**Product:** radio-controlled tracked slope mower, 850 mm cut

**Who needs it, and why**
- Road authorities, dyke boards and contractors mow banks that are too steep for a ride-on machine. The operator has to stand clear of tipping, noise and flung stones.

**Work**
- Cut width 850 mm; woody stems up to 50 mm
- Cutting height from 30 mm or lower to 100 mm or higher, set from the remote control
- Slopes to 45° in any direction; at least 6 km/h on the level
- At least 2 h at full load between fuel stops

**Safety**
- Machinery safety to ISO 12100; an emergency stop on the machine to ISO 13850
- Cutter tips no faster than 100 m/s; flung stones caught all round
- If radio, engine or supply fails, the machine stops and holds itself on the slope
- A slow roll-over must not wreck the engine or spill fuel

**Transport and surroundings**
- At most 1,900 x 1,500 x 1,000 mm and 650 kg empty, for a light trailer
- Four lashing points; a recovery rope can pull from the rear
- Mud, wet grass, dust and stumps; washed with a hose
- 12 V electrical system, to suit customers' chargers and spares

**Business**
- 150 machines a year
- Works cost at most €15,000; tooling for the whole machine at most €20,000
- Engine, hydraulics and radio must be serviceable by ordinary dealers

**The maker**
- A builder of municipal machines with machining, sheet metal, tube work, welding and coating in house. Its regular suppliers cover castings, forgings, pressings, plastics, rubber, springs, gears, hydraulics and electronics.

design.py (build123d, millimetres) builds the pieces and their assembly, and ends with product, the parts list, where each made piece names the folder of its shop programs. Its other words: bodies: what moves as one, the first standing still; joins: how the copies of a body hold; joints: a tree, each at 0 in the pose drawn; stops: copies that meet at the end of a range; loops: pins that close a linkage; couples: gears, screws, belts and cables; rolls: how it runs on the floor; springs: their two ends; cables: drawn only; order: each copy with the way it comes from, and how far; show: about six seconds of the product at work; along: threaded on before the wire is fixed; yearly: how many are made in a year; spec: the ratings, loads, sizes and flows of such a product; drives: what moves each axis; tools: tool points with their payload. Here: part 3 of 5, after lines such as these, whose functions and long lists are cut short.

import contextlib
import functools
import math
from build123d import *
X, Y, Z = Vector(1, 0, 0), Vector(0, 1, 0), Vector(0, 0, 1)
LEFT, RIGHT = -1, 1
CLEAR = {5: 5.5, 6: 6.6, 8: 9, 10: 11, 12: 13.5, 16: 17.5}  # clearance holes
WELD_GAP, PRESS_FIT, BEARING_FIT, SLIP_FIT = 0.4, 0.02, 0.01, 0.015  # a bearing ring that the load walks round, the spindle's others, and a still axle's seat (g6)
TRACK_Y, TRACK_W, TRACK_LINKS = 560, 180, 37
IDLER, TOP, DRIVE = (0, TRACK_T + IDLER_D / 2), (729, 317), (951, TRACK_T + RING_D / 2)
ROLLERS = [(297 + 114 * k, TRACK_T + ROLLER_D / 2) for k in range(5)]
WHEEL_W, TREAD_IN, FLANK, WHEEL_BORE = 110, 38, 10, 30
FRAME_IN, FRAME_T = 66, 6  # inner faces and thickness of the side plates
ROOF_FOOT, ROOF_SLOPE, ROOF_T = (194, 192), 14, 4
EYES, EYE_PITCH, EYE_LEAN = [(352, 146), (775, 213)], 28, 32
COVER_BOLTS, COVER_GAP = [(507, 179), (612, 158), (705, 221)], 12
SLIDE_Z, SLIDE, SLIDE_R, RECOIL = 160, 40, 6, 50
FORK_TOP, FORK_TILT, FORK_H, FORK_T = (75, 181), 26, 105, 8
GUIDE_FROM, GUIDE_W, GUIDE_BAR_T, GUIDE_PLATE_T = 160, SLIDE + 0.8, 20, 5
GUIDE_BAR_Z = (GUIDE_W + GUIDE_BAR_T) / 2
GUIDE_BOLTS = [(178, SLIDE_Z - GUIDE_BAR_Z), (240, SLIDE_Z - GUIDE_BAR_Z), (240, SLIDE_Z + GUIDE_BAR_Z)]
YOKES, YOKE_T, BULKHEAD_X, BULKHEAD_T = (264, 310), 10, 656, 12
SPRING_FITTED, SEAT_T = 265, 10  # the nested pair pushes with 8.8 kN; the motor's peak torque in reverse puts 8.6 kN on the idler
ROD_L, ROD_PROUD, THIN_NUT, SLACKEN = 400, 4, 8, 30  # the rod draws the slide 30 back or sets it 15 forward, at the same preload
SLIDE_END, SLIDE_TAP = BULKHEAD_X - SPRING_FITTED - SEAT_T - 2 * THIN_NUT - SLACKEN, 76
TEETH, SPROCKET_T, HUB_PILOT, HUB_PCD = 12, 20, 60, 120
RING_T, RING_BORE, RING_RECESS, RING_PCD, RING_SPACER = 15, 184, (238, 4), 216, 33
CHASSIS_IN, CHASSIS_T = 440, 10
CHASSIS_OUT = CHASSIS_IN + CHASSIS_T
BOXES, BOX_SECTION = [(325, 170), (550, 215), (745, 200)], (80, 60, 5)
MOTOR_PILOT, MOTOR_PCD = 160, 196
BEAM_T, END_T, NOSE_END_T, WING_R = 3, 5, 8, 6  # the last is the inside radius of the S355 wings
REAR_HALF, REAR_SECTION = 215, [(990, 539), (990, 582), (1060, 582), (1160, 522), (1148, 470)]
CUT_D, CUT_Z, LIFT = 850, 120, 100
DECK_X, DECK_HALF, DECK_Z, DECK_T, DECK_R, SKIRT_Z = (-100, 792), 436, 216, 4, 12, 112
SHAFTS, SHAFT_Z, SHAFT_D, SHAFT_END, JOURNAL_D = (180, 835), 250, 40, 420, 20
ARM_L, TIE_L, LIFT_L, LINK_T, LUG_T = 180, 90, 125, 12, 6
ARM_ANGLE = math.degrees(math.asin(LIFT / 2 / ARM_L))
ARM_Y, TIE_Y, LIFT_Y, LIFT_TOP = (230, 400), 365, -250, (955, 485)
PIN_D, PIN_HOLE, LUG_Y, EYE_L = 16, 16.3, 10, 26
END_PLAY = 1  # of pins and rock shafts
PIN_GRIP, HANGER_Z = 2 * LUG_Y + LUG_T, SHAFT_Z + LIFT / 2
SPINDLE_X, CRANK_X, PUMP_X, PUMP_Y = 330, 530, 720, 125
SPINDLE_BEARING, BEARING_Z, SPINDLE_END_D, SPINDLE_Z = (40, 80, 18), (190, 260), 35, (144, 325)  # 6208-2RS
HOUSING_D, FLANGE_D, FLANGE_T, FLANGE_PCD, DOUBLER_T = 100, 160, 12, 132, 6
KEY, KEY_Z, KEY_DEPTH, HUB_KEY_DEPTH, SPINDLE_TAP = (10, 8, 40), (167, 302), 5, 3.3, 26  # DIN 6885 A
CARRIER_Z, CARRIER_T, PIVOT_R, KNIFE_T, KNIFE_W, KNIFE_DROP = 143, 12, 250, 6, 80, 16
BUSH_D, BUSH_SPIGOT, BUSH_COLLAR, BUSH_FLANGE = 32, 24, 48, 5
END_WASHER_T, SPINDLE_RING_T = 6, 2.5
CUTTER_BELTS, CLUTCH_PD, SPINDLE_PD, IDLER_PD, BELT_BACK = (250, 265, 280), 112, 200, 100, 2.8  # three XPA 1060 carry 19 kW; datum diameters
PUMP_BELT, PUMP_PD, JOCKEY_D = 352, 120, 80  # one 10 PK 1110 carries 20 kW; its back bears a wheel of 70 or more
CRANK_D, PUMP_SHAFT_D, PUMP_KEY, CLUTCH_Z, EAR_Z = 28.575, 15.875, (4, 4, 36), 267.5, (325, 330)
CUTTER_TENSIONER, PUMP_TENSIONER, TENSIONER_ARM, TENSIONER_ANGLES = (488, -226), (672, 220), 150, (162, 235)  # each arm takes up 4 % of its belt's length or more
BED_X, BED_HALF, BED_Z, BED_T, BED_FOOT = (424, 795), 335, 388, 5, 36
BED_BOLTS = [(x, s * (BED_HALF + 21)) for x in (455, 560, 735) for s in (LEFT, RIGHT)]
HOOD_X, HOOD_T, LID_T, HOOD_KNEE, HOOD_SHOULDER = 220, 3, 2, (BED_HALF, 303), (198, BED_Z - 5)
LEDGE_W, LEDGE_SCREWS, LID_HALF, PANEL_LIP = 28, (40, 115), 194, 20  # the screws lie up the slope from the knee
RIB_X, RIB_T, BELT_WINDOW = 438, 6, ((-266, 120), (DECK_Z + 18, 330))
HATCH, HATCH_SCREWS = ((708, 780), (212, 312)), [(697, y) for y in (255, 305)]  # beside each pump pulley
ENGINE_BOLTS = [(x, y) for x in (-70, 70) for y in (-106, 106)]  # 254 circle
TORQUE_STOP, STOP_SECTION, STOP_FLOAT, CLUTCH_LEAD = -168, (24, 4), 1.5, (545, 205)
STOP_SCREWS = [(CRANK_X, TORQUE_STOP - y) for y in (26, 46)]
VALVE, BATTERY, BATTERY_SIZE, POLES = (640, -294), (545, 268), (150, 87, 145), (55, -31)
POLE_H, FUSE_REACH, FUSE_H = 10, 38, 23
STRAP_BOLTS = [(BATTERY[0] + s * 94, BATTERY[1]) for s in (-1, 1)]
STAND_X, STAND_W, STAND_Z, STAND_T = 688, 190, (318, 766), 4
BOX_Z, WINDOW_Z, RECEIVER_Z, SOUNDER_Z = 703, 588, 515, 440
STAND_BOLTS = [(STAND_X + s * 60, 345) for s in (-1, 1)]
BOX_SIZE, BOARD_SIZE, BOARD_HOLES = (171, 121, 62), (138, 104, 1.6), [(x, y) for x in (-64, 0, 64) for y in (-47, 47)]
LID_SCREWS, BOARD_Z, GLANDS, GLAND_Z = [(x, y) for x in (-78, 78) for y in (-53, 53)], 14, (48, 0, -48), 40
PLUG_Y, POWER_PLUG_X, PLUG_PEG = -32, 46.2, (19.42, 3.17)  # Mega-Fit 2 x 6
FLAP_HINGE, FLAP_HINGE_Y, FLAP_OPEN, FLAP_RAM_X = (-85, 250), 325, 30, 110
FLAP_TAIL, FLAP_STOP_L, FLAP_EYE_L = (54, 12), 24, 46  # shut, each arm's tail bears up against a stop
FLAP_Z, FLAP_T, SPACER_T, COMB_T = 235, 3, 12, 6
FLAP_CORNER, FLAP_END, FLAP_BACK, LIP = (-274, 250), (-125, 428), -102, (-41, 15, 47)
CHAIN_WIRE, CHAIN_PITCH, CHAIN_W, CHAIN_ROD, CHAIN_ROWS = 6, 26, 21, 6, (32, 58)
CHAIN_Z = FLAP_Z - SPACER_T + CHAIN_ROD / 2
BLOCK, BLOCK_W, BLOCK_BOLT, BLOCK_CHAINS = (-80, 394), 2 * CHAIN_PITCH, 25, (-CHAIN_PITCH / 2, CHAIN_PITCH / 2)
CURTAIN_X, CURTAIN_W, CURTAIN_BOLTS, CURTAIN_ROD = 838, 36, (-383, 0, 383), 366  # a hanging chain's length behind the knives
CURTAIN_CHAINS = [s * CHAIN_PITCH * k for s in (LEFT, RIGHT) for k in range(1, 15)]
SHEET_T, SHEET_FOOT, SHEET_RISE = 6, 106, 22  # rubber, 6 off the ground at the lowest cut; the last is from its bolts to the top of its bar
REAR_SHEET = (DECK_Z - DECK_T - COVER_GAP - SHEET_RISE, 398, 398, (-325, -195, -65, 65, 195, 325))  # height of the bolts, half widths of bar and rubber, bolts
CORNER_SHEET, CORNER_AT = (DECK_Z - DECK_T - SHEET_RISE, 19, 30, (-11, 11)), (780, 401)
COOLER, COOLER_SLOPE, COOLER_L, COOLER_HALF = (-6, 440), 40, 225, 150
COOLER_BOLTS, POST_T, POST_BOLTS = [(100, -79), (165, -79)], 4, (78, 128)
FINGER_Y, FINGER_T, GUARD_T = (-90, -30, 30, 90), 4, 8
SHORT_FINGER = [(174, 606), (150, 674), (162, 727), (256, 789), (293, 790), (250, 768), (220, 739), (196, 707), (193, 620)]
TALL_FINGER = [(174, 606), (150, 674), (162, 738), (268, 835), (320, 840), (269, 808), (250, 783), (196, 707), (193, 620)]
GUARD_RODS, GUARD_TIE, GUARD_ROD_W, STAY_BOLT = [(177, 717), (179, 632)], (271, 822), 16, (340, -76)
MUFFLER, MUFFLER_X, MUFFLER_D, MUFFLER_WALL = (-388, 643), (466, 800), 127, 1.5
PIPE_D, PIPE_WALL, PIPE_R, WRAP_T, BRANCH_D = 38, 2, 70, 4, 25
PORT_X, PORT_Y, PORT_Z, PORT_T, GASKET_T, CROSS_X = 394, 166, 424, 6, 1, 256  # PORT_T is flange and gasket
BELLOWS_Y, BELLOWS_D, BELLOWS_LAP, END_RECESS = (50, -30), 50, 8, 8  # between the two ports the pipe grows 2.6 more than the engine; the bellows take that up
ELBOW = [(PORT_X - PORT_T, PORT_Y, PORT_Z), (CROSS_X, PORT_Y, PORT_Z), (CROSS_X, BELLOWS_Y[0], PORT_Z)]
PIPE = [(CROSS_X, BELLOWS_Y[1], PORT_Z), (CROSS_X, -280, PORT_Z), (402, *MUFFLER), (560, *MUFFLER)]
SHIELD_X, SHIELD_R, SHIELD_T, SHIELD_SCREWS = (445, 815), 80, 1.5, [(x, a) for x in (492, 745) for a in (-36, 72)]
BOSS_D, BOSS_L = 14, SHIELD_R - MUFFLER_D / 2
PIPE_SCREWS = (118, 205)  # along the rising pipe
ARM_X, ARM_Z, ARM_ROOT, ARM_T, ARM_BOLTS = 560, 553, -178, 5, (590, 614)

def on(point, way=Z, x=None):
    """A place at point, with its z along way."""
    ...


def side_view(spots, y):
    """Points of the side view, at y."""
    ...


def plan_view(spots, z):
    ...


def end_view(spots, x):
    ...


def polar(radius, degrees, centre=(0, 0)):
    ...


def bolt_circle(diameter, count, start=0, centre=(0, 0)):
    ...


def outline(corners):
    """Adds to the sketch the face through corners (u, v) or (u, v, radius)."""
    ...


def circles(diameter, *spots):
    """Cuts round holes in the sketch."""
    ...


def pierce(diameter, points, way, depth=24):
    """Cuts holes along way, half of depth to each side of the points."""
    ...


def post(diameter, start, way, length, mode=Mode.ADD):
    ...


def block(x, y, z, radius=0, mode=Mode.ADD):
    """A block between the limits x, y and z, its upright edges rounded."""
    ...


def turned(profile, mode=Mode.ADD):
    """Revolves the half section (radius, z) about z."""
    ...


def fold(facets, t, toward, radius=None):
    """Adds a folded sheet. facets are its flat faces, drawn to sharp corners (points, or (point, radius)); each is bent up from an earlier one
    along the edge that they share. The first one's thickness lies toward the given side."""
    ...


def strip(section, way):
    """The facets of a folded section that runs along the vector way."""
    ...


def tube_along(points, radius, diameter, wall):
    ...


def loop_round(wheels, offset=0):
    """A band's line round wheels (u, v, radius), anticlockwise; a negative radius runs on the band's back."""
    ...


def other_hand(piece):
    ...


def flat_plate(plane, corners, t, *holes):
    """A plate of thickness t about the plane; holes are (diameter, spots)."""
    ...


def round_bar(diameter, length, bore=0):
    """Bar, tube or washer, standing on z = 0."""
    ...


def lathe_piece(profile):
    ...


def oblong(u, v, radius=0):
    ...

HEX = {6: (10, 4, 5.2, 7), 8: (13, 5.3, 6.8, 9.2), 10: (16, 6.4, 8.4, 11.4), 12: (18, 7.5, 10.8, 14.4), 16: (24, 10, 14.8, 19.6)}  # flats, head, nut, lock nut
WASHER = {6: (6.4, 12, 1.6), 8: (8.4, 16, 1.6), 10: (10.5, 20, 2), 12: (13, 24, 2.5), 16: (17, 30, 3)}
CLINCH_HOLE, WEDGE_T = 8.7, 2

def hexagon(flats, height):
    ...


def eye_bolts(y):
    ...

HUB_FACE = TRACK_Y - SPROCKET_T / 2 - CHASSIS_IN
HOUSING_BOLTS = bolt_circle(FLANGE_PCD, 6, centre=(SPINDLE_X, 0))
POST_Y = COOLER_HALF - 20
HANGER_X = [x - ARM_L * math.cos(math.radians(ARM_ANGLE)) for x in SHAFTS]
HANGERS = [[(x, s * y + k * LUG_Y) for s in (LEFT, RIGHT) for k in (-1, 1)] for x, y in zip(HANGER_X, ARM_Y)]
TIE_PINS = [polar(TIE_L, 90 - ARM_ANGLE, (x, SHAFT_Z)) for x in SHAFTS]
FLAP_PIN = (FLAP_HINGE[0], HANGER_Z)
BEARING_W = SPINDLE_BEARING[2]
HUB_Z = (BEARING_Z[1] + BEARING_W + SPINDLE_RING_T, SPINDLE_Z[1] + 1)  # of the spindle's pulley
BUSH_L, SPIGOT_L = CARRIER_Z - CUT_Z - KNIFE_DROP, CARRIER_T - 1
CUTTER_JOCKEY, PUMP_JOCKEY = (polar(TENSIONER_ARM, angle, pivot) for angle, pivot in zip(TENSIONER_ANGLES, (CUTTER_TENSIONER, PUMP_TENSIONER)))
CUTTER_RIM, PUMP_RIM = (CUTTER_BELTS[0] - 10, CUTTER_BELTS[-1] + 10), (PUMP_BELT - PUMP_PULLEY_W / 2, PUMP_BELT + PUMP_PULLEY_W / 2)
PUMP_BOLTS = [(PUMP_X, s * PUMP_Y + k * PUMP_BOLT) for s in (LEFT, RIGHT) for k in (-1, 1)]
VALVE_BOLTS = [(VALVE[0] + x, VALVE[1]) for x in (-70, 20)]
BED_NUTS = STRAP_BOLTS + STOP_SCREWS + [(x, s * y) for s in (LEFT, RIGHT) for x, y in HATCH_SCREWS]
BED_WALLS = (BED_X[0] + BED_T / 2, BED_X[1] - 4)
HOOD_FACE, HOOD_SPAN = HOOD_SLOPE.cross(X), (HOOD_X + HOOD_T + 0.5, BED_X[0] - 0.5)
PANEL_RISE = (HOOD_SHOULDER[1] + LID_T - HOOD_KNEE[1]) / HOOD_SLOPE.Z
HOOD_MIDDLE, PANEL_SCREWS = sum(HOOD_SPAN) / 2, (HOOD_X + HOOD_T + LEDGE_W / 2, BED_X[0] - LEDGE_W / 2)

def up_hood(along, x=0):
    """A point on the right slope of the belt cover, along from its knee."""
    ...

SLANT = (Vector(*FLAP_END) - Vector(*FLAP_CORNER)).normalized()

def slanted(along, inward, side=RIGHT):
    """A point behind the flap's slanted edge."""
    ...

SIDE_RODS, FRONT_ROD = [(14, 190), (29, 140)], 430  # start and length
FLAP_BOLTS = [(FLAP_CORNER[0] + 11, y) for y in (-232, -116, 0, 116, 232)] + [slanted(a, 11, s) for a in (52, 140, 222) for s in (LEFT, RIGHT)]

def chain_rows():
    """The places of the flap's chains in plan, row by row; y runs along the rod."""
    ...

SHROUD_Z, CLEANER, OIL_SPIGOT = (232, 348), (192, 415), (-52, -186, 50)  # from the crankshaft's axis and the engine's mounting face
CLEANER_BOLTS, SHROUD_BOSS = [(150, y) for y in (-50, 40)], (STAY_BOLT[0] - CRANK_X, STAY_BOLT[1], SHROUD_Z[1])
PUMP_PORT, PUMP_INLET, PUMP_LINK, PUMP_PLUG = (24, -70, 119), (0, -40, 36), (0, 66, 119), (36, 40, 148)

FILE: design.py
CORE = Plane(origin=(COOLER[0], 0, COOLER[1]), x_dir=(*polar(1, COOLER_SLOPE)[:1], 0, polar(1, COOLER_SLOPE)[1]), z_dir=(-polar(1, COOLER_SLOPE)[1], 0, polar(1, COOLER_SLOPE)[0]))
GUARD_BOLTS = [(s * (COOLER_HALF - 13), -24) for s in (LEFT, RIGHT)]
UNION, UNION_L = (25, -60), 46


def make_cooler():
    """Oil cooler with its fan shroud and motor; x runs up its face, which is z = 0."""
    with BuildPart() as part:
        inner = COOLER_HALF - 26
        block((0, COOLER_L), (-inner, inner), (-45, 0))
        for s in (LEFT, RIGHT):
            block((0, COOLER_L), sorted((s * inner, s * COOLER_HALF)), (-95, 0))
            block((10, COOLER_L + 25), sorted((s * COOLER_HALF, s * (COOLER_HALF + 14))), (-44, -28))
            pierce(22, side_view([UNION], s * COOLER_HALF), Y, 32)
            pierce(8, side_view(COOLER_BOLTS, s * COOLER_HALF), Y, 36)
        pierce(6, end_view(GUARD_BOLTS, COOLER_L), X, 30)
        with Locations((COOLER_L / 2, 0, 0)):
            add(lathe_piece([(96, -45), (104, -45), (104, -92), (96, -92)]))
            add(lathe_piece([(0, -45), (30, -45), (30, -70), (4, -70), (4, -88), (10, -88), (10, -92), (0, -92)]))
            with BuildSketch(Plane(origin=(COOLER_L / 2, 0, -92))) as guard:  # finger guard
                for radius in range(96, 15, -10):
                    Circle(radius + 1)
                    Circle(radius - 2, mode=Mode.SUBTRACT)
                Rectangle(200, 6)
                Rectangle(6, 200)
            with GridLocations(1, 12, 1, 20):  # the air ways between the core's tubes
                Box(COOLER_L - 20, 7, 10, mode=Mode.SUBTRACT)
        extrude(guard.sketch, amount=3)
    return part.part


def make_banjo_union():
    """M22 x 1.5 hollow bolt with its eye and hose tail."""
    with BuildPart() as part:
        turned([(0, -13), (11, -13), (11, 0), (13, 0), (13, 14), (16, 17), (16, UNION_L - 3), (13, UNION_L), (0, UNION_L)])
        with BuildSketch(Plane.XY.offset(UNION_L)):
            RegularPolygon(15.5, 6)
        extrude(amount=12)
        post(20, (0, 0, UNION_L - 15), X, 60)
    return part.part


def make_fan():
    with BuildPart() as part:
        turned([(4.05, -87.7), (36, -87.7), (36, -60), (31, -60), (31, -70.3), (4.05, -70.3)])
        with Locations(*[Rot(0, 0, 45 * k) * Pos(63, 0, -74) * Rot(35, 0, 0) for k in range(8)]):
            Box(60, 34, 2)
    return part.part


def make_left_cooler_post():
    with BuildPart() as part:
        y, spots = -COOLER_HALF, [CORE.from_local_coords((u, -COOLER_HALF, w)) for u, w in COOLER_BOLTS]
        foot = side_view([(POST_BOLTS[0] - 18, DECK_Z + POST_T), (POST_BOLTS[1] + 18, DECK_Z + POST_T)], y)
        head = [(Vector(x, y, z), r) for x, z, r in ((foot[1].X, 390, 20), (201, 408, 8), (201, 499, 3), (168, 499, 6), (85, 432, 8))]
        fold([foot + head, foot + [(p + Y * 36, 5) for p in foot[::-1]]], POST_T, -Y)
        pierce(CLEAR[8], spots, Y)
        pierce(CLEAR[8], [(x, -POST_Y, DECK_Z) for x in POST_BOLTS], Z)
    return part.part


def make_right_cooler_post():
    return other_hand(make_left_cooler_post())


def make_guard_base():
    """Lies on the cooler's upper end, with room between its rails."""
    half = COOLER_HALF - 1
    return flat_plate(Plane.YZ, [(-half, 2, 4), (half, 2, 4), (half, -50, 4), (-half, -50, 4)], GUARD_T, (CLEAR[6], GUARD_BOLTS))


def finger(corners, rods):
    with BuildPart() as part:
        root = [CORE.from_local_coords((COOLER_L + GUARD_T, 0, w)) for w in (-46, -2)]
        with BuildSketch(Plane.XZ):
            outline([(p.X, p.Z) for p in root] + [(*c, 2) for c in corners])
            with Locations(*[(x, z + WELD_GAP / 2) for x, z in rods]):
                Rectangle(GUARD_ROD_W + WELD_GAP, FINGER_T + WELD_GAP, mode=Mode.SUBTRACT)
        extrude(amount=FINGER_T / 2, both=True)
    return part.part


def make_tall_finger():
    return finger(TALL_FINGER, GUARD_RODS + [GUARD_TIE])


def make_short_finger():
    return finger(SHORT_FINGER, GUARD_RODS)


def guard_strip(fingers, past):
    """A flat rod through the slots of some fingers; its ends are pointed."""
    half = [(GUARD_ROD_W / 2, fingers[0] - 4), (0, fingers[0] - past, 3), (-GUARD_ROD_W / 2, fingers[0] - 4)]
    return flat_plate(Plane.XY, half + [(-c[0], fingers[0] + fingers[-1] - c[1], *c[2:]) for c in half], FINGER_T)


def make_guard_rod():
    return guard_strip(FINGER_Y, 24)


def make_guard_tie():
    return guard_strip(FINGER_Y[1:], 16)


def make_guard_stay():
    """Steadies the guard from the engine's shroud."""
    with BuildPart() as part:
        (x, y), side = STAY_BOLT, FINGER_Y[0] + FINGER_T / 2
        with BuildSketch():
            outline([(190, side), (x + 16, side, 8), (x + 16, 2 * y - side, 8), (216, 2 * y - side, 8), (190, y, 3)])
            with Locations(STAY_BOLT):
                SlotOverall(12, CLEAR[6], mode=Mode.SUBTRACT)
        extrude(amount=FINGER_T)
    return part.part


RISER = (Vector(PIPE[2]) - Vector(PIPE[1])).normalized()
RISER_FACE = (Vector(-1, -0.45, 0.55) - RISER * Vector(-1, -0.45, 0.55).dot(RISER)).normalized()
RISER_PLANE = Plane(origin=PIPE[1], x_dir=RISER, z_dir=RISER_FACE)
BRANCH_END = CROSS_X + 10


def make_exhaust_pipe():
    with BuildPart() as part:
        tube_along(PIPE, PIPE_R, PIPE_D, PIPE_WALL)
        post(BRANCH_D, (CROSS_X, -PORT_Y, PORT_Z), X, PIPE_D, Mode.SUBTRACT)
    return part.part


def make_exhaust_elbow():
    with BuildPart() as part:
        tube_along(ELBOW, PIPE_R, PIPE_D, PIPE_WALL)
    return part.part


def make_bellows():
    bore, cuff, length = PIPE_D / 2 + 0.15, PIPE_D / 2 + 1.5, BELLOWS_Y[0] - BELLOWS_Y[1]
    folds = [p for z in range(4, length - 4, 8) for p in ((cuff, z + 2), (BELLOWS_D / 2, z + 2, 1.5), (BELLOWS_D / 2, z + 6, 1.5), (cuff, z + 6))]
    return lathe_piece([(bore, -BELLOWS_LAP), (cuff, -BELLOWS_LAP), *folds, (cuff, length + BELLOWS_LAP), (bore, length + BELLOWS_LAP)])

def make_elbow_wrap():
    with BuildPart() as part:
        tube_along([Vector(ELBOW[0]) - X * 30, ELBOW[1], Vector(ELBOW[2]) + Y * (BELLOWS_LAP + 4)], PIPE_R, PIPE_D + 2 * WRAP_T, WRAP_T - 0.05)
    return part.part


def make_exhaust_wrap():
    """Wound thicker where the pipe enters the muffler."""
    with BuildPart() as part:
        end, middle = (MUFFLER_X[0] + END_RECESS, *MUFFLER), (PIPE_D + WRAP_T) / 2
        tube_along([Vector(PIPE[0]) - Y * (BELLOWS_LAP + 4), *PIPE[1:-1], end], PIPE_R, PIPE_D + 2 * WRAP_T, WRAP_T - 0.05)
        with Locations(on(end, -X)):
            add(lathe_piece([(middle, 0), (38, 0), (38, 16, 14), (middle, 31)]))
        post(BRANCH_D + 2 * WRAP_T, (CROSS_X + PIPE_D / 2 + 0.5, -PORT_Y, PORT_Z), X, 76)
        post(BRANCH_D + 0.2, (CROSS_X, -PORT_Y, PORT_Z), X, PORT_X - CROSS_X, Mode.SUBTRACT)
        for along in PIPE_SCREWS:
            post(BOSS_D + 1, RISER_PLANE.from_local_coords((along, 0, 0)), RISER_FACE, PIPE_D, Mode.SUBTRACT)
    return part.part


def make_exhaust_branch():
    return round_bar(BRANCH_D, PORT_X - PORT_T - BRANCH_END, BRANCH_D - 3)


def port_plate(t):
    with BuildPart() as part:
        with BuildSketch(Plane.YZ):
            add(Face(loop_round([(-32, 0, 12), (0, 0, 24), (32, 0, 12), (0, 0, 24)])))
            circles(22, (0, 0))
            circles(CLEAR[8], (-32, 0), (32, 0))
        extrude(amount=t)
    return part.part


def make_port_flange():
    return port_plate(PORT_T - GASKET_T)


def make_port_gasket():
    return port_plate(GASKET_T)


def make_muffler_shell():
    return round_bar(MUFFLER_D, MUFFLER_X[1] - MUFFLER_X[0], MUFFLER_D - 2 * MUFFLER_WALL)


def make_muffler_end():
    return round_bar(MUFFLER_D - 2 * MUFFLER_WALL - 0.3, 2, PIPE_D + 0.3)


def make_muffler_baffle():
    with BuildPart() as part:
        with BuildSketch():
            Circle(MUFFLER_D / 2 - MUFFLER_WALL - 0.15)
            circles(12, *bolt_circle(88, 12))
        extrude(amount=2)
    return part.part


def make_tail_pipe():
    return round_bar(PIPE_D, 110, PIPE_D - 2 * PIPE_WALL)


def make_muffler_lug():
    top = MUFFLER[1] - MUFFLER_D / 2
    corners = [(ARM_BOLTS[0] - 15, ARM_Z - 16, 6), (ARM_BOLTS[1] + 15, ARM_Z - 16, 6), (ARM_BOLTS[1] + 50, top), (ARM_BOLTS[0] - 25, top)]
    return flat_plate(Plane.XZ, corners, 4, (CLEAR[8], [(x, ARM_Z) for x in ARM_BOLTS]))


def make_muffler_arm():
    with BuildPart() as part:
        tip, out = ARM_BOLTS[1] + 16, MUFFLER[0] + 2
        facets = strip(plan_view([(tip, ARM_ROOT), (ARM_X, ARM_ROOT), (ARM_X, out), (tip, out)], ARM_Z - 22), Z * 44)
        fold([facets[k] for k in (1, 0, 2)], ARM_T, X)
        pierce(CLEAR[8], side_view([(x, ARM_Z) for x in ARM_BOLTS], MUFFLER[0]), Y, 500)
    return part.part


def make_weld_boss():
    return round_bar(BOSS_D, BOSS_L, 6)


def round_muffler(degrees):
    """The direction from the muffler's axis: 0 is outward, 90 up."""
    return Vector(0, -math.cos(math.radians(degrees)), math.sin(math.radians(degrees)))


def make_muffler_shield():
    with BuildPart() as part:
        (front, rear), corner = SHIELD_X, SHIELD_R / math.cos(math.radians(18))
        section = [X * front + round_muffler(a) * corner for a in range(-90, 163, 36)]
        section[0] = section[1] + (section[0] - section[1]) * 0.4
        fold(strip(section, X * (rear - front)), SHIELD_T, -Z)
        for degrees in (0, 36, 108, 144):
            with BuildSketch(Plane(origin=X * (front + rear) / 2 + round_muffler(degrees) * SHIELD_R, x_dir=X, z_dir=round_muffler(degrees))):
                with GridLocations(175, 22, 2, 2):
                    SlotOverall(128, 7)
            extrude(amount=SHIELD_T, mode=Mode.SUBTRACT)
        for x, degrees in SHIELD_SCREWS:
            pierce(CLEAR[6], [X * x + round_muffler(degrees) * SHIELD_R], round_muffler(degrees), 8)
    return part.part


def make_pipe_shield():
    """x runs up the pipe, z through the screws."""
    with BuildPart() as part:
        high, low, top = PIPE_D / 2 + BOSS_L, 48, 282
        section = [(44, high - 42), (17, high), (-17, high), (-44, high - 42)]
        facets = strip(end_view(section, low), X * (top - low))
        tongue = [(top, -14, high), (top, 14, high), (Vector(top + 36, 14, high - 21), 3), (Vector(top + 36, -14, high - 21), 3)]
        fold([facets[1], facets[0], facets[2], tongue], SHIELD_T, Z)
        pierce(CLEAR[6], [(x, 0, high) for x in PIPE_SCREWS], Z, 8)
        for s in (LEFT, RIGHT):
            with BuildSketch(Plane(origin=((low + top) / 2, s * 30.5, high - 21), x_dir=X, z_dir=(0, s * 42, 27))):
                with GridLocations(1, 18, 1, 2):
                    SlotOverall(160, 7)
            extrude(amount=SHIELD_T, mode=Mode.SUBTRACT)
    return part.part


def make_battery():
    with BuildPart() as part:
        length, width, high = BATTERY_SIZE
        block((-length / 2, length / 2), (-width / 2, width / 2), (0, high), 5)
        fillet(part.edges().group_by(Axis.Z)[-1], 3)
        for s in (-1, 1):
            post(14, (s * POLES[0], POLES[1], high), Z, POLE_H)
            post(6, (s * POLES[0], POLES[1], high + POLE_H), -Z, 14, Mode.SUBTRACT)
    return part.part


FUSE_BAR = ((-10, FUSE_REACH + 10), (-10, 10))


def make_main_fuse():
    """Its bar is bolted on the plus pole, and carries the fuse on a stud."""
    with BuildPart() as part:
        block(*FUSE_BAR, (0, 3), 4)
        block((FUSE_REACH - 10, FUSE_REACH + 10), FUSE_BAR[1], (3, 14), 4)
        post(12, (FUSE_REACH, 0, 14), Z, FUSE_H - 14)
        pierce(CLEAR[6], [(0, 0, 0)], Z)
    return part.part


def make_terminal_boot():
    """Stretched over the fuse's bar, it covers the plus pole down to the battery's lid."""
    with BuildPart() as part:
        grown = lambda by: [(a - by, b + by) for a, b in FUSE_BAR]
        block(*grown(2), (-POLE_H, FUSE_H + 4), 6)
        block(*grown(-0.3), (-POLE_H, FUSE_H + 2), 3.7, Mode.SUBTRACT)
        pierce(9.5, [(0, 0, FUSE_H)], Z)
        pierce(6.5, [(FUSE_REACH, 0, FUSE_H)], Z)
    return part.part


def make_battery_strap():
    with BuildPart() as part:
        x, y, z = BATTERY_SIZE[0] / 2 + 0.2, BATTERY_SIZE[1] / 2 + 0.2, BATTERY_SIZE[2]
        half = [(x, -16), (x, 16), (16, 16), (16, y), (-16, y), (-16, 16)]
        legs = [strip(side_view([(s * x, z), (s * x, 0), (s * (x + 32), 0)], -16), Y * 32) for s in (-1, 1)]
        tabs = [strip(end_view([(s * y, z), (s * y, z - 24)], -16), X * 32) for s in (-1, 1)]
        fold([plan_view(half + [(-u, -v) for u, v in half], z), *sum(legs + tabs, [])], 2, Z)
        pierce(CLEAR[6], [(u - BATTERY[0], 0, 0) for u, _ in STRAP_BOLTS], Z, 8)
    return part.part


BOX_BOLTS, RECEIVER_BOLTS = [(x, z) for x in (-50, 50) for z in (-30, 30)], [(-45, 0), (45, 0)]


def make_stand():
    with BuildPart() as part:
        a, b = STAND_X - STAND_W / 2, STAND_X + STAND_W / 2
        facets = strip(plan_view([(a, BED_HALF + 28), (a, BED_HALF), (b, BED_HALF), (b, BED_HALF + 28)], STAND_Z[0]), Z * (STAND_Z[1] - STAND_Z[0]))
        fold([facets[k] for k in (1, 0, 2)], STAND_T, Y)
        pierce(CLEAR[8], side_view(STAND_BOLTS, BED_HALF), Y)
        pierce(CLEAR[6], side_view([(STAND_X + x, BOX_Z + z) for x, z in BOX_BOLTS] + [(STAND_X + x, RECEIVER_Z + z) for x, z in RECEIVER_BOLTS], BED_HALF), Y)
        pierce(CLEAR[6], side_view([(STAND_X, SOUNDER_Z)], BED_HALF), Y)
        with BuildSketch(Plane.XZ.offset(-BED_HALF)):  # the looms' window
            with Locations((STAND_X, WINDOW_Z)):
                SlotOverall(140, 44)
        extrude(amount=-STAND_T, mode=Mode.SUBTRACT)
    return part.part


def make_control_box():
    """Die-cast IP66 enclosure, supplied with its gland holes; it lies on z = 0, with y up."""
    with BuildPart() as part:
        length, width, high = BOX_SIZE
        block((-length / 2, length / 2), (-width / 2, width / 2), (0, high), 6)
        block((3 - length / 2, length / 2 - 3), (3 - width / 2, width / 2 - 3), (3, high), 3, Mode.SUBTRACT)
        for spots, diameter, top in ((LID_SCREWS, 12, high), (BOARD_HOLES, 7, BOARD_Z), (BOX_BOLTS, 12, 10.5)):
            for spot in spots:
                post(diameter, (*spot, 0), Z, top)
        block((-65, 65), (-width / 2, 7 - width / 2), (GLAND_Z - 16, GLAND_Z + 16))
        pierce(4, plan_view(LID_SCREWS, high), Z, 28)
        pierce(3, plan_view(BOARD_HOLES, BOARD_Z), Z, 18)
        pierce(6, plan_view(BOX_BOLTS, 0), Z, 18)
        pierce(25, side_view([(x, GLAND_Z) for x in GLANDS], -width / 2), Y, 16)
    return part.part


def make_box_lid():
    return flat_plate(Plane.XY, oblong(*BOX_SIZE[:2], 6), 4, (4.5, LID_SCREWS))


def make_gland():
    """M25 x 1.5, with an insert for six cables."""
    with BuildPart() as part:
        hexagon(29, 5)
        turned([(0, -7), (12.5, -7), (12.5, 7), (15, 7), (15, 20), (11, 26), (0, 26)])
        pierce(18, [(0, 0, 0)], Z, 60)
    return part.part


def make_controller_board():
    with BuildPart() as part:
        with BuildSketch():
            Rectangle(*BOARD_SIZE[:2])
            circles(3.2, *BOARD_HOLES)
            circles(3, *[(POWER_PLUG_X + s * PLUG_PEG[0], PLUG_Y - PLUG_PEG[1]) for s in (-1, 1)])
        extrude(amount=BOARD_SIZE[2])
    return part.part


def make_receiver():
    with BuildPart() as part:
        block((-68, 68), (-42, 42), (0, 34), 8)
        pierce(6, plan_view(RECEIVER_BOLTS, 0), Z, 24)
        post(16, (0, 42, 18), Y, 12)
    return part.part


def make_sounder():
    return lathe_piece([(3, 0), (24, 0), (24, 22), (18, 26), (6, 26), (6, 20), (0, 20), (0, 12), (3, 12)])


# ---------------------------------------------------------------- where each copy stands, in the order of assembly

PLACES, BODIES, JOINS, ORDER, JOINTS = {}, {"chassis": []}, [], [], []
BENCH = {"steps": ORDER, "body": "chassis"}
SIDES = {"left": LEFT, "right": RIGHT}
HERE = Pos(0, 0, 0)


def last(name):
    return f"{name}-{len(PLACES[name])}" if name in PLACES else name


def arriving(way, travel):
    if isinstance(way, str):
        return {"in_place": way}
    moves = way if isinstance(way, list) else [way * travel]
    return {"path": [list(move) for move in moves]} if len(moves) > 1 else {"from": list(moves[0].normalized()), "travel": moves[0].length}


def stand(name, place, body=None, **joins):
    """Stands one copy at its place, and joins it to the named ones."""
    PLACES.setdefault(name, []).append(place)
    BODIES.setdefault(body or BENCH["body"], []).append(last(name))
    JOINS.extend([last(name), last(other), how] for how, others in joins.items() for other in ([others] if isinstance(others, str) else others))
    return last(name)


def step(copies, way=Z, travel=60):
    BENCH["steps"].append({"put": copies, **arriving(way, travel)})
    return copies


def put(name, places=HERE, way=Z, travel=60, body=None, **joins):
    """One step of the assembly: copies of a piece come from way."""
    return step([stand(name, place, body, **joins) for place in (places if isinstance(places, list) else [places])], way, travel)


@contextlib.contextmanager
def group(name, way=Z, travel=100, body=None):
    """What is put inside is built aside, and comes as one."""
    outer = dict(BENCH)
    BENCH.update(steps=[], body=body or outer["body"])
    yield
    ORDER.append({"group": name, "steps": BENCH["steps"]})
    BENCH.update(outer)
    step(["@" + name], way, travel)


def bolts(d, length, points, way, grip=0, washers=False, kind="Bolt", body=None, heads=(), nuts=(), lock="Lock nut"):
    """Bolts whose heads face way; with a grip, lock nuts behind. heads and nuts: further moves out of a tight place."""
    points, t = [Vector(p) for p in points], WASHER[d][2] if washers else 0
    if washers:
        put(f"Washer M{d}", [on(p, way) for p in points], way, 10, body)
    put(f"{kind} M{d}x{length}", [on(p + way * t, way) for p in points], [way * (length + 4), *heads], body=body)
    if grip:
        put(f"{lock} M{d}", [on(p - way * grip, -way) for p in points], [way * (grip - length - 1), *nuts], body=body)


def end_bolt(point, way, body):
    """Clamps the keyed hubs on a shaft: a thick washer, a pair of wedge-locking washers and an M12 bolt."""
    point = Vector(point)
    put("End washer", on(point, way), way, 40, body)
    put("Wedge washer", on(point + way * END_WASHER_T, way), way, 10, body)
    bolts(12, 30, [point + way * (END_WASHER_T + WEDGE_T)], way, body=body)


def pin(spot, y, way, body, shim=False, then=()):
    """A clevis pin whose head bears at y, and its clip. then: further moves out of a tight place."""
    head = Vector(spot[0], y, spot[1])
    put("Pin", on(head, way), [way * (PIN_GRIP + 8), *then], body=body)
    if shim:
        put("Support washer", on(head - way * (PIN_GRIP + END_PLAY), way), -way, 12, body)
    put("Clip", on(head - way * (PIN_GRIP + END_PLAY + 0.02), -way, -Z), Z, 20, body)


def joint(name, base, at, axis, kind="hinge", moves=None, **more):
    JOINTS.append({"name": name, "type": kind, "on": base, "moves": moves or name, "at": list(at), "axis": list(axis), **more})


def bearing(name, place, way, inner, outer, shaft=None, seat=None):
    step([stand(f"{name} inner", place, inner, press=shaft or []), stand(f"{name} outer", place, outer, press=seat or [])], way, 45)


def handed(x, s):
    """Turns what is drawn on the right, about its middle at x, to the side s."""
    return Pos(x, 0, 0) * Rot(0, 0, 90 - 90 * s) * Pos(-x, 0, 0)


def lay_ledges(x, way, wall):
    for s in (LEFT, RIGHT):
        put("Cover ledge", handed(x, s) * Pos(x, 0, 0), way, 40, weld=wall)
        put("Clinch nut", [handed(x, s) * on(up_hood(along, x) - HOOD_FACE * HOOD_T, -HOOD_FACE) for along in LEDGE_SCREWS],
            Vector(0, -s * HOOD_FACE.Y, -HOOD_FACE.Z), 12, press="Cover ledge")


def lay_sheet(name, x, y, sheet, wall):
    """Clamps a rubber sheet behind a bar that is welded to the wall."""
    z, spots = sheet[0], sheet[3]
    put(f"{name} bar", Pos(x + BEAM_T / 2, y, z), -Z, weld=wall)
    put(f"{name} sheet", Pos(x + BEAM_T + SHEET_T / 2, y, z), -Z)
    put(f"{name} strip", Pos(x + 1.5 * BEAM_T + SHEET_T, y, z), -Z)
    bolts(6, 20, end_view([(y + v, z) for v in spots], x), -X, 2 * BEAM_T + SHEET_T)


def lay_deck():
    put("Deck")
    put("Doubler", Pos(SPINDLE_X, 0, DECK_Z - DECK_T - DOUBLER_T / 2), -Z, 120, weld="Deck")
    for name, spots in zip(("Hanger", "Rear hanger"), HANGERS):
        put(name, [Pos(*spot, HANGER_Z) for spot in spots], Z, 100, weld="Deck")
    for k in (-1, 1):
        put("Actuator post", Pos(FLAP_RAM_X, k * LUG_Y, HANGER_Z), Z, 100, weld="Deck")
    for s in (LEFT, RIGHT):
        knuckles = put("Flap knuckle", [Pos(FLAP_HINGE[0], s * FLAP_HINGE_Y + k * LUG_Y, FLAP_HINGE[1]) for k in (-1, 1)], weld="Deck")
        put("Flap stop", Pos(FLAP_HINGE[0] + FLAP_TAIL[0] - FLAP_STOP_L / 2, s * FLAP_HINGE_Y, FLAP_HINGE[1] + FLAP_TAIL[1] + LUG_T / 2), weld=knuckles)
    put("Deck rib", Pos(RIB_X + RIB_T / 2, 0, 0), weld="Deck")
    put("Cover front", weld="Deck")
    lay_ledges(PANEL_SCREWS[0], X, "Cover front")
    for s in (LEFT, RIGHT):
        lay_sheet("Corner", CORNER_AT[0], s * CORNER_AT[1], CORNER_SHEET, "Deck")
    with group("rear curtain", -Z, 130):
        comb = DECK_Z - DECK_T - COVER_GAP
        put("Curtain comb", Pos(CURTAIN_X, 0, comb - COMB_T))
        lay_sheet("Rear", CURTAIN_X + CURTAIN_W / 2, 0, REAR_SHEET, "Curtain comb")
        put("Short chain", [Pos(CURTAIN_X, y, comb + CHAIN_ROD / 2) for y in CURTAIN_CHAINS], -Z, 40)
        for s in (LEFT, RIGHT):
            put("Curtain rod", on((CURTAIN_X, s * (CURTAIN_BOLTS[-1] - CURTAIN_ROD) / 2, comb + CHAIN_ROD / 2), Y * s), Y * s, CURTAIN_BOLTS[-1] + 40)
        put("Short sleeve", [Pos(CURTAIN_X, y, comb) for y in CURTAIN_BOLTS])
    bolts(8, 35, [(CURTAIN_X, y, DECK_Z) for y in CURTAIN_BOLTS], Z, COMB_T + COVER_GAP + DECK_T)
    for s in (LEFT, RIGHT):
        x, y, z = BLOCK[0], s * BLOCK[1], DECK_Z + SPACER_T / 2
        put("Chain block", Pos(x, y, DECK_Z))
        bolts(8, 30, [(x + BLOCK_BOLT, y + v, DECK_Z + SPACER_T) for v in BLOCK_CHAINS], Z, SPACER_T + DECK_T)
        chains = put("Chain", [Pos(x, y + v, z) for v in BLOCK_CHAINS], -Z, 40)
        put("Spring pin", on((x, y - 25, z), Y), Y * s, 70, press="Chain block", linked=chains)


def lay_cutter():
    at = Pos(SPINDLE_X, 0, 0)
    with group("spindle unit", Z, 250):
        put("Spindle", at, body="spindle")
        bearing("Spindle bearing", at * Pos(0, 0, BEARING_Z[0]), -Z, "spindle", "deck", "Spindle")
        put("Spindle housing", at, Z, 140, press="Spindle bearing outer")
        bearing("Spindle bearing", at * Pos(0, 0, BEARING_Z[1]), Z, "spindle", "deck", "Spindle", "Spindle housing")
        put("Spindle ring", at * Pos(0, 0, BEARING_Z[1] + BEARING_W), body="spindle")
        put("Spindle key", [at * Pos(SPINDLE_END_D / 2 - KEY_DEPTH, 0, z) for z in KEY_Z], X, 20, "spindle")
    bolts(10, 20, plan_view(HOUSING_BOLTS, DECK_Z - DECK_T - DOUBLER_T), -Z)
    with group("rotor", -Z, 100, "spindle"):
        put("Knife carrier", at * Rot(0, 0, 90) * Pos(0, 0, CARRIER_Z))
        put("Rotor hub", at, weld="Knife carrier")
        put("Anti-wrap cup", at * Pos(0, 0, CARRIER_Z + CARRIER_T), weld="Knife carrier")
        for side, s in SIDES.items():
            pivot = at * Rot(0, 0, s * 90) * Pos(PIVOT_R, 0, 0)
            put("Knife", pivot * Pos(0, 0, CUT_Z), -Z, 30, f"{side} knife")
            put("Knife bush", pivot * Pos(0, 0, CARRIER_Z - BUSH_L), -Z, 30)
            put("Heavy washer", pivot * Pos(0, 0, CARRIER_Z + CARRIER_T), Z, 10)
            bolts(16, 50, [pivot.position + Z * (CARRIER_Z - BUSH_L - BUSH_FLANGE)], -Z, BUSH_FLANGE + BUSH_L + CARRIER_T + END_WASHER_T, lock="All-metal nut")
            joint(f"{side} knife", "spindle", pivot.position + Z * CARRIER_Z, Z)
    end_bolt((SPINDLE_X, 0, CARRIER_Z), -Z, "spindle")
    put("Spindle pulley", at, Z, 160, "spindle")
    end_bolt((SPINDLE_X, 0, HUB_Z[1]), Z, "spindle")
    step([stand("Cutter tensioner", HERE), stand("Cutter jockey", Pos(*CUTTER_JOCKEY), "cutter jockey")], [X * 180, Z * 120])
    bolts(12, 30, [(*CUTTER_TENSIONER, DECK_Z - DECK_T)], -Z)


def lay_flap():
    with group("flap", -X, 120, "flap"):
        comb = FLAP_Z - SPACER_T - COMB_T
        put("Chain comb", Pos(0, 0, comb))
        rows, hung = chain_rows(), Pos(0, 0, CHAIN_Z)
        for k in (0, 1):
            put("Chain", [hung * p for p in rows[k]], -Z, 40)
            put("Front rod", on((FLAP_CORNER[0] + CHAIN_ROWS[k], -FRONT_ROD / 2, CHAIN_Z), Y), Y, FRONT_ROD + 200)
        for s, pair in ((LEFT, rows[2:4]), (RIGHT, rows[4:])):
            for name, row, inward, (start, length) in zip(("Long side rod", "Short side rod"), pair, CHAIN_ROWS, SIDE_RODS):
                way = Vector(SLANT.X, s * SLANT.Y)
                put("Chain", [hung * p for p in row], -Z, 40)
                put(name, on((*slanted(start, inward, s), CHAIN_Z), way), way, length + 60)
        put("Flap spacer", Pos(0, 0, FLAP_Z - SPACER_T))
        with group("flap weldment"):
            put("Flap")
            put("Flap arm", [Pos(FLAP_HINGE[0], s * FLAP_HINGE_Y, FLAP_HINGE[1]) for s in (LEFT, RIGHT)], weld="Flap")
            put("Flap horn", [Pos(FLAP_PIN[0], k * LUG_Y, FLAP_PIN[1]) for k in (-1, 1)], weld="Flap")
        bolts(8, 35, plan_view(FLAP_BOLTS, comb), -Z, COMB_T + SPACER_T + FLAP_T)
    for s in (LEFT, RIGHT):
        pin(FLAP_HINGE, s * (FLAP_HINGE_Y + PIN_GRIP / 2), Y * s, "deck")
    step([stand("Flap actuator", on((FLAP_RAM_X, 0, HANGER_Z), -X, -Z), "flap actuator"), stand("Flap rod", on((FLAP_PIN[0], 0, HANGER_Z), X, Z), "flap rod")], Z, 100)
    pin((FLAP_RAM_X, HANGER_Z), -PIN_GRIP / 2, -Y, "deck")
    pin(FLAP_PIN, -PIN_GRIP / 2, -Y, "flap rod")


POLE = [Vector(BATTERY[0] + s * POLES[0], BATTERY[1] + POLES[1], BED_Z + BATTERY_SIZE[2] + POLE_H) for s in (1, -1)]  # plus, minus


def pump_union(s):
    return on((PUMP_X, s * (PUMP_Y - PUMP_INLET[1]), BED_Z + PUMP_INLET[2]), Y * s, X)


def lay_engine_bed():
    crank, under, foot = Pos(CRANK_X, 0, 0), BED_Z - BED_T, Pos(CRANK_X, 0, BED_Z)
    with group("power unit", Z, 200):
        put("Engine bed")
        walls = put("Bed wall", [Pos(x, 0, 0) for x in BED_WALLS], -Z, 180, weld="Engine bed")
        lay_ledges(PANEL_SCREWS[1], -X, walls[0])
        put("Clinch nut", [on(p, -Z) for p in plan_view(BED_NUTS, under)], -Z, 20, press="Engine bed")
        put("Bed grommet", Pos(*CLUTCH_LEAD, under), Z, 20)
        for s in (LEFT, RIGHT):
            put("Hatch lid", Pos(0, 0, BED_Z + HOOD_T / 2) * Rot(90 - 90 * s, 0, 0))
            bolts(6, 12, [(x, s * y, BED_Z + HOOD_T) for x, y in HATCH_SCREWS], Z)
        step([stand("Engine", foot), stand("Crankshaft", crank, "crank")], Z, 140)
        bolts(10, 30, [(CRANK_X + x, y, under) for x, y in ENGINE_BOLTS], -Z)
        step([stand("Pump tensioner", HERE), stand("Pump jockey", Pos(*PUMP_JOCKEY), "pump jockey")], -Z, 180)
        bolts(10, 25, [(*PUMP_TENSIONER, BED_Z)], Z)
        put("Crank key", crank * Pos(CRANK_D / 2 - 3.2, 0, 322), X, 20, "crank")
        put("Crank pulley", crank, -Z, 160, "crank")
        for side, s in SIDES.items():
            at, body = Pos(PUMP_X, s * PUMP_Y, 0), f"{side} pump"
            step([stand("Pump", at * Pos(0, 0, BED_Z) * Rot(0, 0, 90 + 90 * s)), stand("Pump shaft", at, body)], Z, 70)
            bolts(10, 20, [(x, y, under) for x, y in PUMP_BOLTS if y * s > 0], -Z)
            put("Banjo union", pump_union(s), Y * s, 30)
            put("Pump key", at * Pos(PUMP_SHAFT_D / 2 - 2, 0, PUMP_BELT + 0.5), X, 10, body)
            put("Pump pulley", at, -Z, 160, body)
            put("Pump washer", at * Pos(0, 0, PUMP_RIM[0] - 3), -Z, 140, body)
            bolts(6, 16, [at.position + Z * (PUMP_RIM[0] - 3)], -Z, body=body)
            joint(body, "deck", at.position + Z * BED_Z, Z)
        put("Pump belt", Pos(0, 0, PUMP_BELT), "wound")  # an endless belt, laid on from below with the jockey swung back, before the clutch
        step([stand("Clutch coil", crank), stand("Clutch rotor", crank, "crank")], -Z, 140)
        end_bolt((CRANK_X, 0, CLUTCH_Z), -Z, "crank")
        put("Torque stop", crank, Z, 80)
        bolts(6, 16, plan_view(STOP_SCREWS, BED_Z + STOP_SECTION[1]), Z)
        put("Valve block", Pos(*VALVE, BED_Z), Z, 140)
        bolts(8, 20, plan_view(VALVE_BOLTS, under), -Z)
        put("Battery", Pos(*BATTERY, BED_Z), Y, 140)
        put("Battery strap", Pos(*BATTERY, BED_Z), Z, 200)
        bolts(6, 16, plan_view(STRAP_BOLTS, BED_Z + 2), Z)
        put("Main fuse", Pos(POLE[0]), Z, 30)
        bolts(6, 12, [POLE[0] + Z * 3, POLE[1]], Z, washers=True)
        put("Terminal boot", Pos(POLE[0]), Z, 45, press="Main fuse")
        with group("electrics", Y, 80):
            face = lambda z, lift=0: on((STAND_X, BED_HALF + STAND_T + lift, z), Y, -X)
            spots = lambda place, points, z: [(place * Pos(*p, z)).position for p in points]
            put("Stand")
            put("Control box", face(BOX_Z), Y, 80)
            bolts(6, 12, spots(face(BOX_Z), BOX_BOLTS, -STAND_T), -Y)
            put("Gland", [on(p, -Z) for p in spots(face(BOX_Z), [(x, -BOX_SIZE[1] / 2) for x in GLANDS], GLAND_Z)], -Z, 20)
            put("Controller board", face(BOX_Z, BOARD_Z), Y, 60)
            bolts(3, 8, spots(face(BOX_Z), BOARD_HOLES, BOARD_Z + BOARD_SIZE[2]), Y, kind="Screw")
            put("Box lid", face(BOX_Z, BOX_SIZE[2] + 2), Y)
            bolts(4, 16, spots(face(BOX_Z), LID_SCREWS, BOX_SIZE[2] + 4), Y, kind="Screw")
            put("Receiver", face(RECEIVER_Z), Y)
            bolts(6, 12, spots(face(RECEIVER_Z), RECEIVER_BOLTS, -STAND_T), -Y)
            put("Sounder", on((STAND_X, BED_HALF, SOUNDER_Z), -Y), -Y)
            bolts(6, 12, [(STAND_X, BED_HALF + STAND_T, SOUNDER_Z)], Y)
        bolts(8, 20, side_view(STAND_BOLTS, BED_HALF + STAND_T), Y, STAND_T + BED_T)
        put("Engine oil filter", foot * on(OIL_SPIGOT, -Y), -Y, 30)
        put("Air cleaner", foot, X, 150)
        bolts(8, 20, [(CRANK_X + x, y, BED_Z + SHROUD_Z[1] + 6) for x, y in CLEANER_BOLTS], Z)
    bolts(10, 25, plan_view(BED_BOLTS, DECK_Z - DECK_T), -Z, DECK_T + BED_T)
    put("Cutter belt", [Pos(0, 0, z) for z in CUTTER_BELTS], "wound")  # endless, passed through the rib's window and under the clutch, with the jockey swung back


def lay_belt_cover():
    """It goes on last, and comes off the finished machine the same way: each panel is tipped up about its lip, and drawn out over the track."""
    put("Cover lid", Pos(HOOD_MIDDLE, 0, HOOD_SHOULDER[1] + LID_T / 2), -Y, 700)
    for s in (LEFT, RIGHT):
        at = lambda x, point: (handed(x, s) * Pos(point)).position
        put("Belt cover", handed(HOOD_MIDDLE, s), [Z * 2, Y * s * 500])
        ORDER[-1]["turn"] = {"at": list(at(0, up_hood(PANEL_RISE) - Y * PANEL_LIP)), "axis": [s, 0, 0], "angle": 22}
        face = Vector(0, s * HOOD_FACE.Y, HOOD_FACE.Z)
        bolts(6, 12, [at(x, up_hood(along, x)) + face * LID_T for x in PANEL_SCREWS for along in LEDGE_SCREWS], face)


def lay_exhaust():
    put("Muffler arm", way=-Y, travel=60)
    bolts(8, 20, side_view([(x, ARM_Z) for x in ARM_BOLTS], ARM_ROOT - ARM_T), -Y, heads=[X * 60, Y * -300])
    along, axis = lambda x: on((x, *MUFFLER), X), Vector(0, *MUFFLER)
    put("Port gasket", [Pos(PORT_X - GASKET_T, s * PORT_Y, PORT_Z) for s in (LEFT, RIGHT)], -X, 30)
    with group("exhaust", -X, 100):
        put("Muffler shell", along(MUFFLER_X[0]))
        put("Muffler baffle", along(630), X, 200, weld="Muffler shell")
        put("Muffler end", along(MUFFLER_X[0] + END_RECESS), -X, weld="Muffler shell")
        put("Exhaust pipe", way=-X, travel=120, weld="Muffler end")
        put("Muffler end", along(MUFFLER_X[1] - END_RECESS - 2), X, weld="Muffler shell")
        put("Tail pipe", along(MUFFLER_X[1] - 88), X, 120, weld="Muffler end")
        put("Exhaust branch", on((BRANCH_END, -PORT_Y, PORT_Z), X), X, 30, weld="Exhaust pipe")
        put("Bellows", on(PIPE[0], Y), Y, 30, weld="Exhaust pipe")
        put("Exhaust elbow", way=Y, travel=30, weld="Bellows")
        for name, s in (("Exhaust branch", LEFT), ("Exhaust elbow", RIGHT)):
            put("Port flange", Pos(PORT_X - PORT_T, s * PORT_Y, PORT_Z), X, 30, weld=name)
        put("Muffler lug", Pos(0, MUFFLER[0], 0), -Z, weld="Muffler shell")
        for x, degrees in SHIELD_SCREWS:
            put("Weld boss", on(axis + X * x + round_muffler(degrees) * MUFFLER_D / 2, round_muffler(degrees)), round_muffler(degrees), 20, weld="Muffler shell")
        put("Weld boss", [on(RISER_PLANE.from_local_coords((x, 0, PIPE_D / 2)), RISER_FACE) for x in PIPE_SCREWS], RISER_FACE, 20, weld="Exhaust pipe")
        put("Exhaust wrap", way="wound")
        put("Elbow wrap", way="wound")
    for s in (LEFT, RIGHT):
        bolts(8, 20, [(PORT_X - PORT_T, s * (PORT_Y + 32), PORT_Z)], -X, heads=[Y * s * 300])
        bolts(8, 20, [(PORT_X - PORT_T, s * (PORT_Y - 32), PORT_Z)], -X, heads=[X * -12, Y * s * -110, Z * 60, X * -400])
    bolts(8, 20, side_view([(x, ARM_Z) for x in ARM_BOLTS], MUFFLER[0] - 2), -Y, 4 + ARM_T, nuts=[X * 400], lock="All-metal nut")
    put("Muffler shield", Pos(axis), X, 400)
    for x, degrees in SHIELD_SCREWS:
        bolts(6, 12, [axis + X * x + round_muffler(degrees) * (SHIELD_R + SHIELD_T)], round_muffler(degrees))
    put("Pipe shield", Location(RISER_PLANE), RISER_FACE, 70)
    bolts(6, 12, [RISER_PLANE.from_local_coords((x, 0, PIPE_D / 2 + BOSS_L + SHIELD_T)) for x in PIPE_SCREWS], RISER_FACE)


def union(s):
    return on(CORE.from_local_coords((UNION[0], s * COOLER_HALF, UNION[1])), Y * s, (1, 0, -0.3))

def lay_cooler():
    with group("cooler", Z, 100):
        step([stand("Cooler", Location(CORE)), stand("Fan", Location(CORE) * Pos(COOLER_L / 2, 0, 0), "fan")])
        for side, s in SIDES.items():
            put(f"{side.capitalize()} cooler post", way=Y * s, travel=80)
            bolts(8, 20, [CORE.from_local_coords((u, s * (COOLER_HALF + POST_T), w)) for u, w in COOLER_BOLTS], Y * s)
            put("Banjo union", union(s), Y * s, 30)
        with group("engine guard", CORE.x_dir, 40):
            put("Guard base", Location(CORE) * Pos(COOLER_L + GUARD_T / 2, 0, 0))
            fingers = put("Short finger", Pos(0, FINGER_Y[0], 0), weld="Guard base") + put("Tall finger", [Pos(0, y, 0) for y in FINGER_Y[1:]], weld="Guard base")
            put("Guard rod", [Pos(x, 0, z) for x, z in GUARD_RODS], -Y, 240, weld=fingers)
            put("Guard tie", Pos(GUARD_TIE[0], 0, GUARD_TIE[1]), Y, 160, weld=fingers[1:])
            put("Guard stay", Pos(0, 0, BED_Z + SHROUD_Z[1]), X, 60, weld=fingers[0])
        bolts(6, 20, [CORE.from_local_coords((COOLER_L + GUARD_T, *p)) for p in GUARD_BOLTS], CORE.x_dir)
    bolts(8, 20, [(x, s * POST_Y, DECK_Z - DECK_T) for x in POST_BOLTS for s in (LEFT, RIGHT)], -Z, DECK_T + POST_T, nuts=[Z * 100, X * -400])
    bolts(6, 16, [(*STAY_BOLT, BED_Z + SHROUD_Z[1] + FINGER_T)], Z, washers=True)


def lay_rock_shafts():
    for name, x, arm_y, pin_x, way in zip(("front shaft", "rear shaft"), SHAFTS, ARM_Y, HANGER_X, ([Z * 120], [Z * 120, X * 200])):
        keyed = lambda y, degrees: Pos(x, y, SHAFT_Z) * Rot(0, -degrees, 0)
        with group(name, way, body=name):
            put("Rock shaft", on((x, -SHAFT_END, SHAFT_Z), Y))
            levers = [("Lift arm", s * arm_y, 180 - ARM_ANGLE) for s in (LEFT, RIGHT)] + [("Tie lever", TIE_Y, 90 - ARM_ANGLE)]
            levers += [("Actuator lever", LIFT_Y + k * LUG_Y, -ARM_ANGLE) for k in (-1, 1) if name == "rear shaft"]
            for piece, y, degrees in sorted(levers, key=lambda item: abs(item[1])):
                put(piece, keyed(y, degrees), Y * math.copysign(1, y), SHAFT_END - abs(y) + 20, weld="Rock shaft")
                if piece == "Lift arm":
                    put("Arm bush", on((pin_x, y - LINK_T / 2, HANGER_Z), Y), Y, 20, press=piece)
            for s in (LEFT, RIGHT):
                put("Shaft stub", on((x, s * SHAFT_END, SHAFT_Z), Y * s), Y * s, 30, weld="Rock shaft")
        out, body = (1, "deck") if name == "front shaft" else (-1, name)  # the rear pins come out inward, away from the chassis plates
        for s in (LEFT, RIGHT):
            pin((pin_x, HANGER_Z), s * (arm_y + out * PIN_GRIP / 2), Y * s * out, body, then=[X * 150, Z * 300] * (out < 0))
    put("Tie rod", Pos((TIE_PINS[0][0] + TIE_PINS[1][0]) / 2, TIE_Y + LINK_T + 1, TIE_PINS[0][1]), Z, 100, "tie rod")
    for spot in TIE_PINS:
        pin(spot, TIE_Y + 1.5 * LINK_T + 1, Y, "tie rod", shim=True)


def lay_wheel(piece, name, spot, s, way, base):
    centre = Vector(spot[0], s * TRACK_Y, spot[1])
    with group(name, way, 130, base):
        put("Axle", on(centre, Y))
        bearing("Wheel bearing", on(centre - Y * WHEEL_W / 2, Y), -Y, base, name)
        put(piece, on(centre, Y), Y, 140, name, press="Wheel bearing outer")
        bearing("Wheel bearing", on(centre + Y * WHEEL_W / 2, -Y), Y, base, name, seat=piece)
        for k in (-1, 1):
            put("Dirt shield", on(centre + Y * k * WHEEL_W / 2, Y * k), Y * k, 20, press="Axle")
    joint(name, base, centre, -Y)
    WHEELS[s].append((name, last(piece)))
    return centre


WHEELS = {LEFT: [], RIGHT: []}


def lay_side_frame(side, s):
    mid, out, hand, slide = s * TRACK_Y, Y * s, side.capitalize(), f"{side} tensioner"
    face = lambda k: mid + k * s * (FRAME_IN + FRAME_T)
    put("Inner plate", Pos(0, mid - s * (FRAME_IN + FRAME_T / 2), 0))
    yokes = put("Yoke", [Pos(x + YOKE_T / 2, mid, SLIDE_Z) for x in YOKES], out, weld="Inner plate")
    put("Guide bar", [Pos(0, mid, SLIDE_Z + k * GUIDE_BAR_Z) for k in (-1, 1)], -X, 100, weld=yokes)
    wall = put("Bulkhead", Pos(BULKHEAD_X + BULKHEAD_T / 2, mid, SLIDE_Z), out, weld="Inner plate")
    put(f"{hand} outer plate", Pos(0, mid, 0), out, weld=yokes + wall)
    put("Cover boss", [on(p, out) for p in side_view(COVER_BOLTS, face(1))], out, 20, weld=f"{hand} outer plate")
    put("Roof", Pos(ROOF_FOOT[0], mid, ROOF_FOOT[1]) * Rot(0, -ROOF_SLOPE, 0), weld=["Inner plate", f"{hand} outer plate"])
    boxes = put("Box spacer", [on((x, s * CHASSIS_OUT, z), out, X) for x, z in BOXES], -out, weld="Inner plate")
    put("Chassis plate", Pos(0, s * (CHASSIS_IN + CHASSIS_T / 2), 0), -out, weld=boxes)
    put("Shaft bush", [on((x, s * CHASSIS_IN, SHAFT_Z), out) for x in SHAFTS], -out, 20, press="Chassis plate")
    put("Lashing eye", [Pos(x, face(1), z) * Rot(0, 0, 90 + 90 * s) for x, z in EYES], out)
    bolts(12, 30, eye_bolts(face(1) + s * FRAME_T), out, 2 * FRAME_T, washers=True)
    reach = GUIDE_W / 2 + GUIDE_PLATE_T
    put("Guide plate", [Pos(0, mid + k * (reach - GUIDE_PLATE_T / 2), 0) for k in (-1, 1)], -Z, 160)
    bolts(8, 65, side_view(GUIDE_BOLTS, mid - s * reach), -out, 2 * reach)
    seat = BULKHEAD_X - SPRING_FITTED
    line = lambda x, way=X: on((x, mid, SLIDE_Z), way)
    with group(f"{side} recoil springs", -Z, 130, slide):  # they go in squeezed in a clamp, which comes off once the nuts are on
        put("Spring seat", line(seat - SEAT_T))
        put("Spring guide", line(seat), X, weld="Spring seat")
        for name in ("Inner spring", "Outer spring"):
            put(name, line(seat), X, SPRING_FITTED + 10)
    head = BULKHEAD_X + BULKHEAD_T + WASHER[16][2]
    put("Washer M16", line(BULKHEAD_X + BULKHEAD_T), X, 10, slide)
    with group(f"{side} tension rod", X, ROD_L, slide):  # turned by its welded nut, it screws into the slide and sets the track's tension
        put("Tension rod", line(head + HEX[16][2] + ROD_PROUD))
        put("Rod nut", line(head), X, 25, weld="Tension rod")
    for k in (1, 2):  # jammed together, they set the springs' length and turn with the rod; the preload on them and on its nut holds the setting
        put("Thin nut M16", line(seat - SEAT_T - k * THIN_NUT), -X, 240, slide)
    with group(f"{side} fork", -X, 260, slide):
        put("Fork", Pos(0, mid, 0))
        put("Slide", Pos(0, mid, SLIDE_Z), X, weld="Fork")
    joint(slide, "chassis", (SLIDE_END, mid, SLIDE_Z), X, "slide", range=[0, RECOIL])
    idler = lay_wheel("Idler", f"{side} idler", IDLER, s, -X, slide)
    rollers = [lay_wheel("Roller", f"{side} roller {k + 1}", spot, s, -Z, "chassis") for k, spot in enumerate(ROLLERS)]
    rollers.append(lay_wheel("Top roller", f"{side} top roller", TOP, s, Z, "chassis"))
    for k in (-1, 1):
        for centres, t, body in (([idler], FORK_T, slide), (rollers, FRAME_T, "chassis")):
            bolts(12, 30, [p + out * k * (FRAME_IN + t) for p in centres], out * k, washers=True, body=body)
    put(f"{hand} side cover", Pos(0, mid, 0), out)
    bolts(8, 16, side_view(COVER_BOLTS, face(1) + s * (COVER_GAP + 2)), out, washers=True)
    drive, hub = f"{side} drive", on((DRIVE[0], s * CHASSIS_IN, DRIVE[1]), out, X * -s)
    wheel = hub * Pos(0, 0, HUB_FACE + SPROCKET_T / 2)
    with group(f"{side} sprocket", X, 320, drive):
        put("Sprocket", wheel)
        for k in (-1, 1):
            spots = [(wheel * Pos(*p, k * SPROCKET_T / 2)).position for p in bolt_circle(RING_PCD, 6, 30)]
            put("Long sleeve", [on(p, out * k) for p in spots], out * k, 20)
            put("Support ring", on(wheel.position + out * k * (SPROCKET_T / 2 + RING_SPACER), out * k, X), out * k, 20)
        ring = RING_SPACER + RING_T - RING_RECESS[1]
        bolts(8, 120, [p + out * ring for p in spots], out, 2 * ring + SPROCKET_T, kind="Screw")
    step([stand("Track motor", hub), stand("Motor hub", hub, drive)], -out, 200)
    spots = side_view(bolt_circle(MOTOR_PCD, 4, centre=DRIVE), s * (CHASSIS_IN - 16))
    for pair, away in ((spots[:2], Z), (spots[2:], -Z)):
        bolts(12, 45, pair, -out, 16 + CHASSIS_T, nuts=[away * 320])
    bolts(12, 40, [(wheel * Pos(*p, SPROCKET_T / 2)).position for p in bolt_circle(HUB_PCD, 6)], out, body=drive)
    joint(drive, "chassis", wheel.position, -Y)


def lay_beam(middle, wing, end, end_t=END_T, capped=False):
    put(middle)
    for side, s in SIDES.items():
        cap = put("Corner cap", Pos(0, s * (REAR_HALF - BEAM_T / 2), 0), Y * s, weld=middle) if capped else []
        put(f"{side.capitalize()} {wing}", way=Y * s, weld=[middle, *cap])
        put(end, Pos(0, s * (CHASSIS_OUT + end_t / 2), 0), Y * s, weld=f"{side.capitalize()} {wing}")


def bolt_beam(spots, end_t=END_T, length=20):
    for s in (LEFT, RIGHT):
        bolts(10, length, side_view(spots, s * (CHASSIS_OUT + end_t)), Y * s, washers=True)
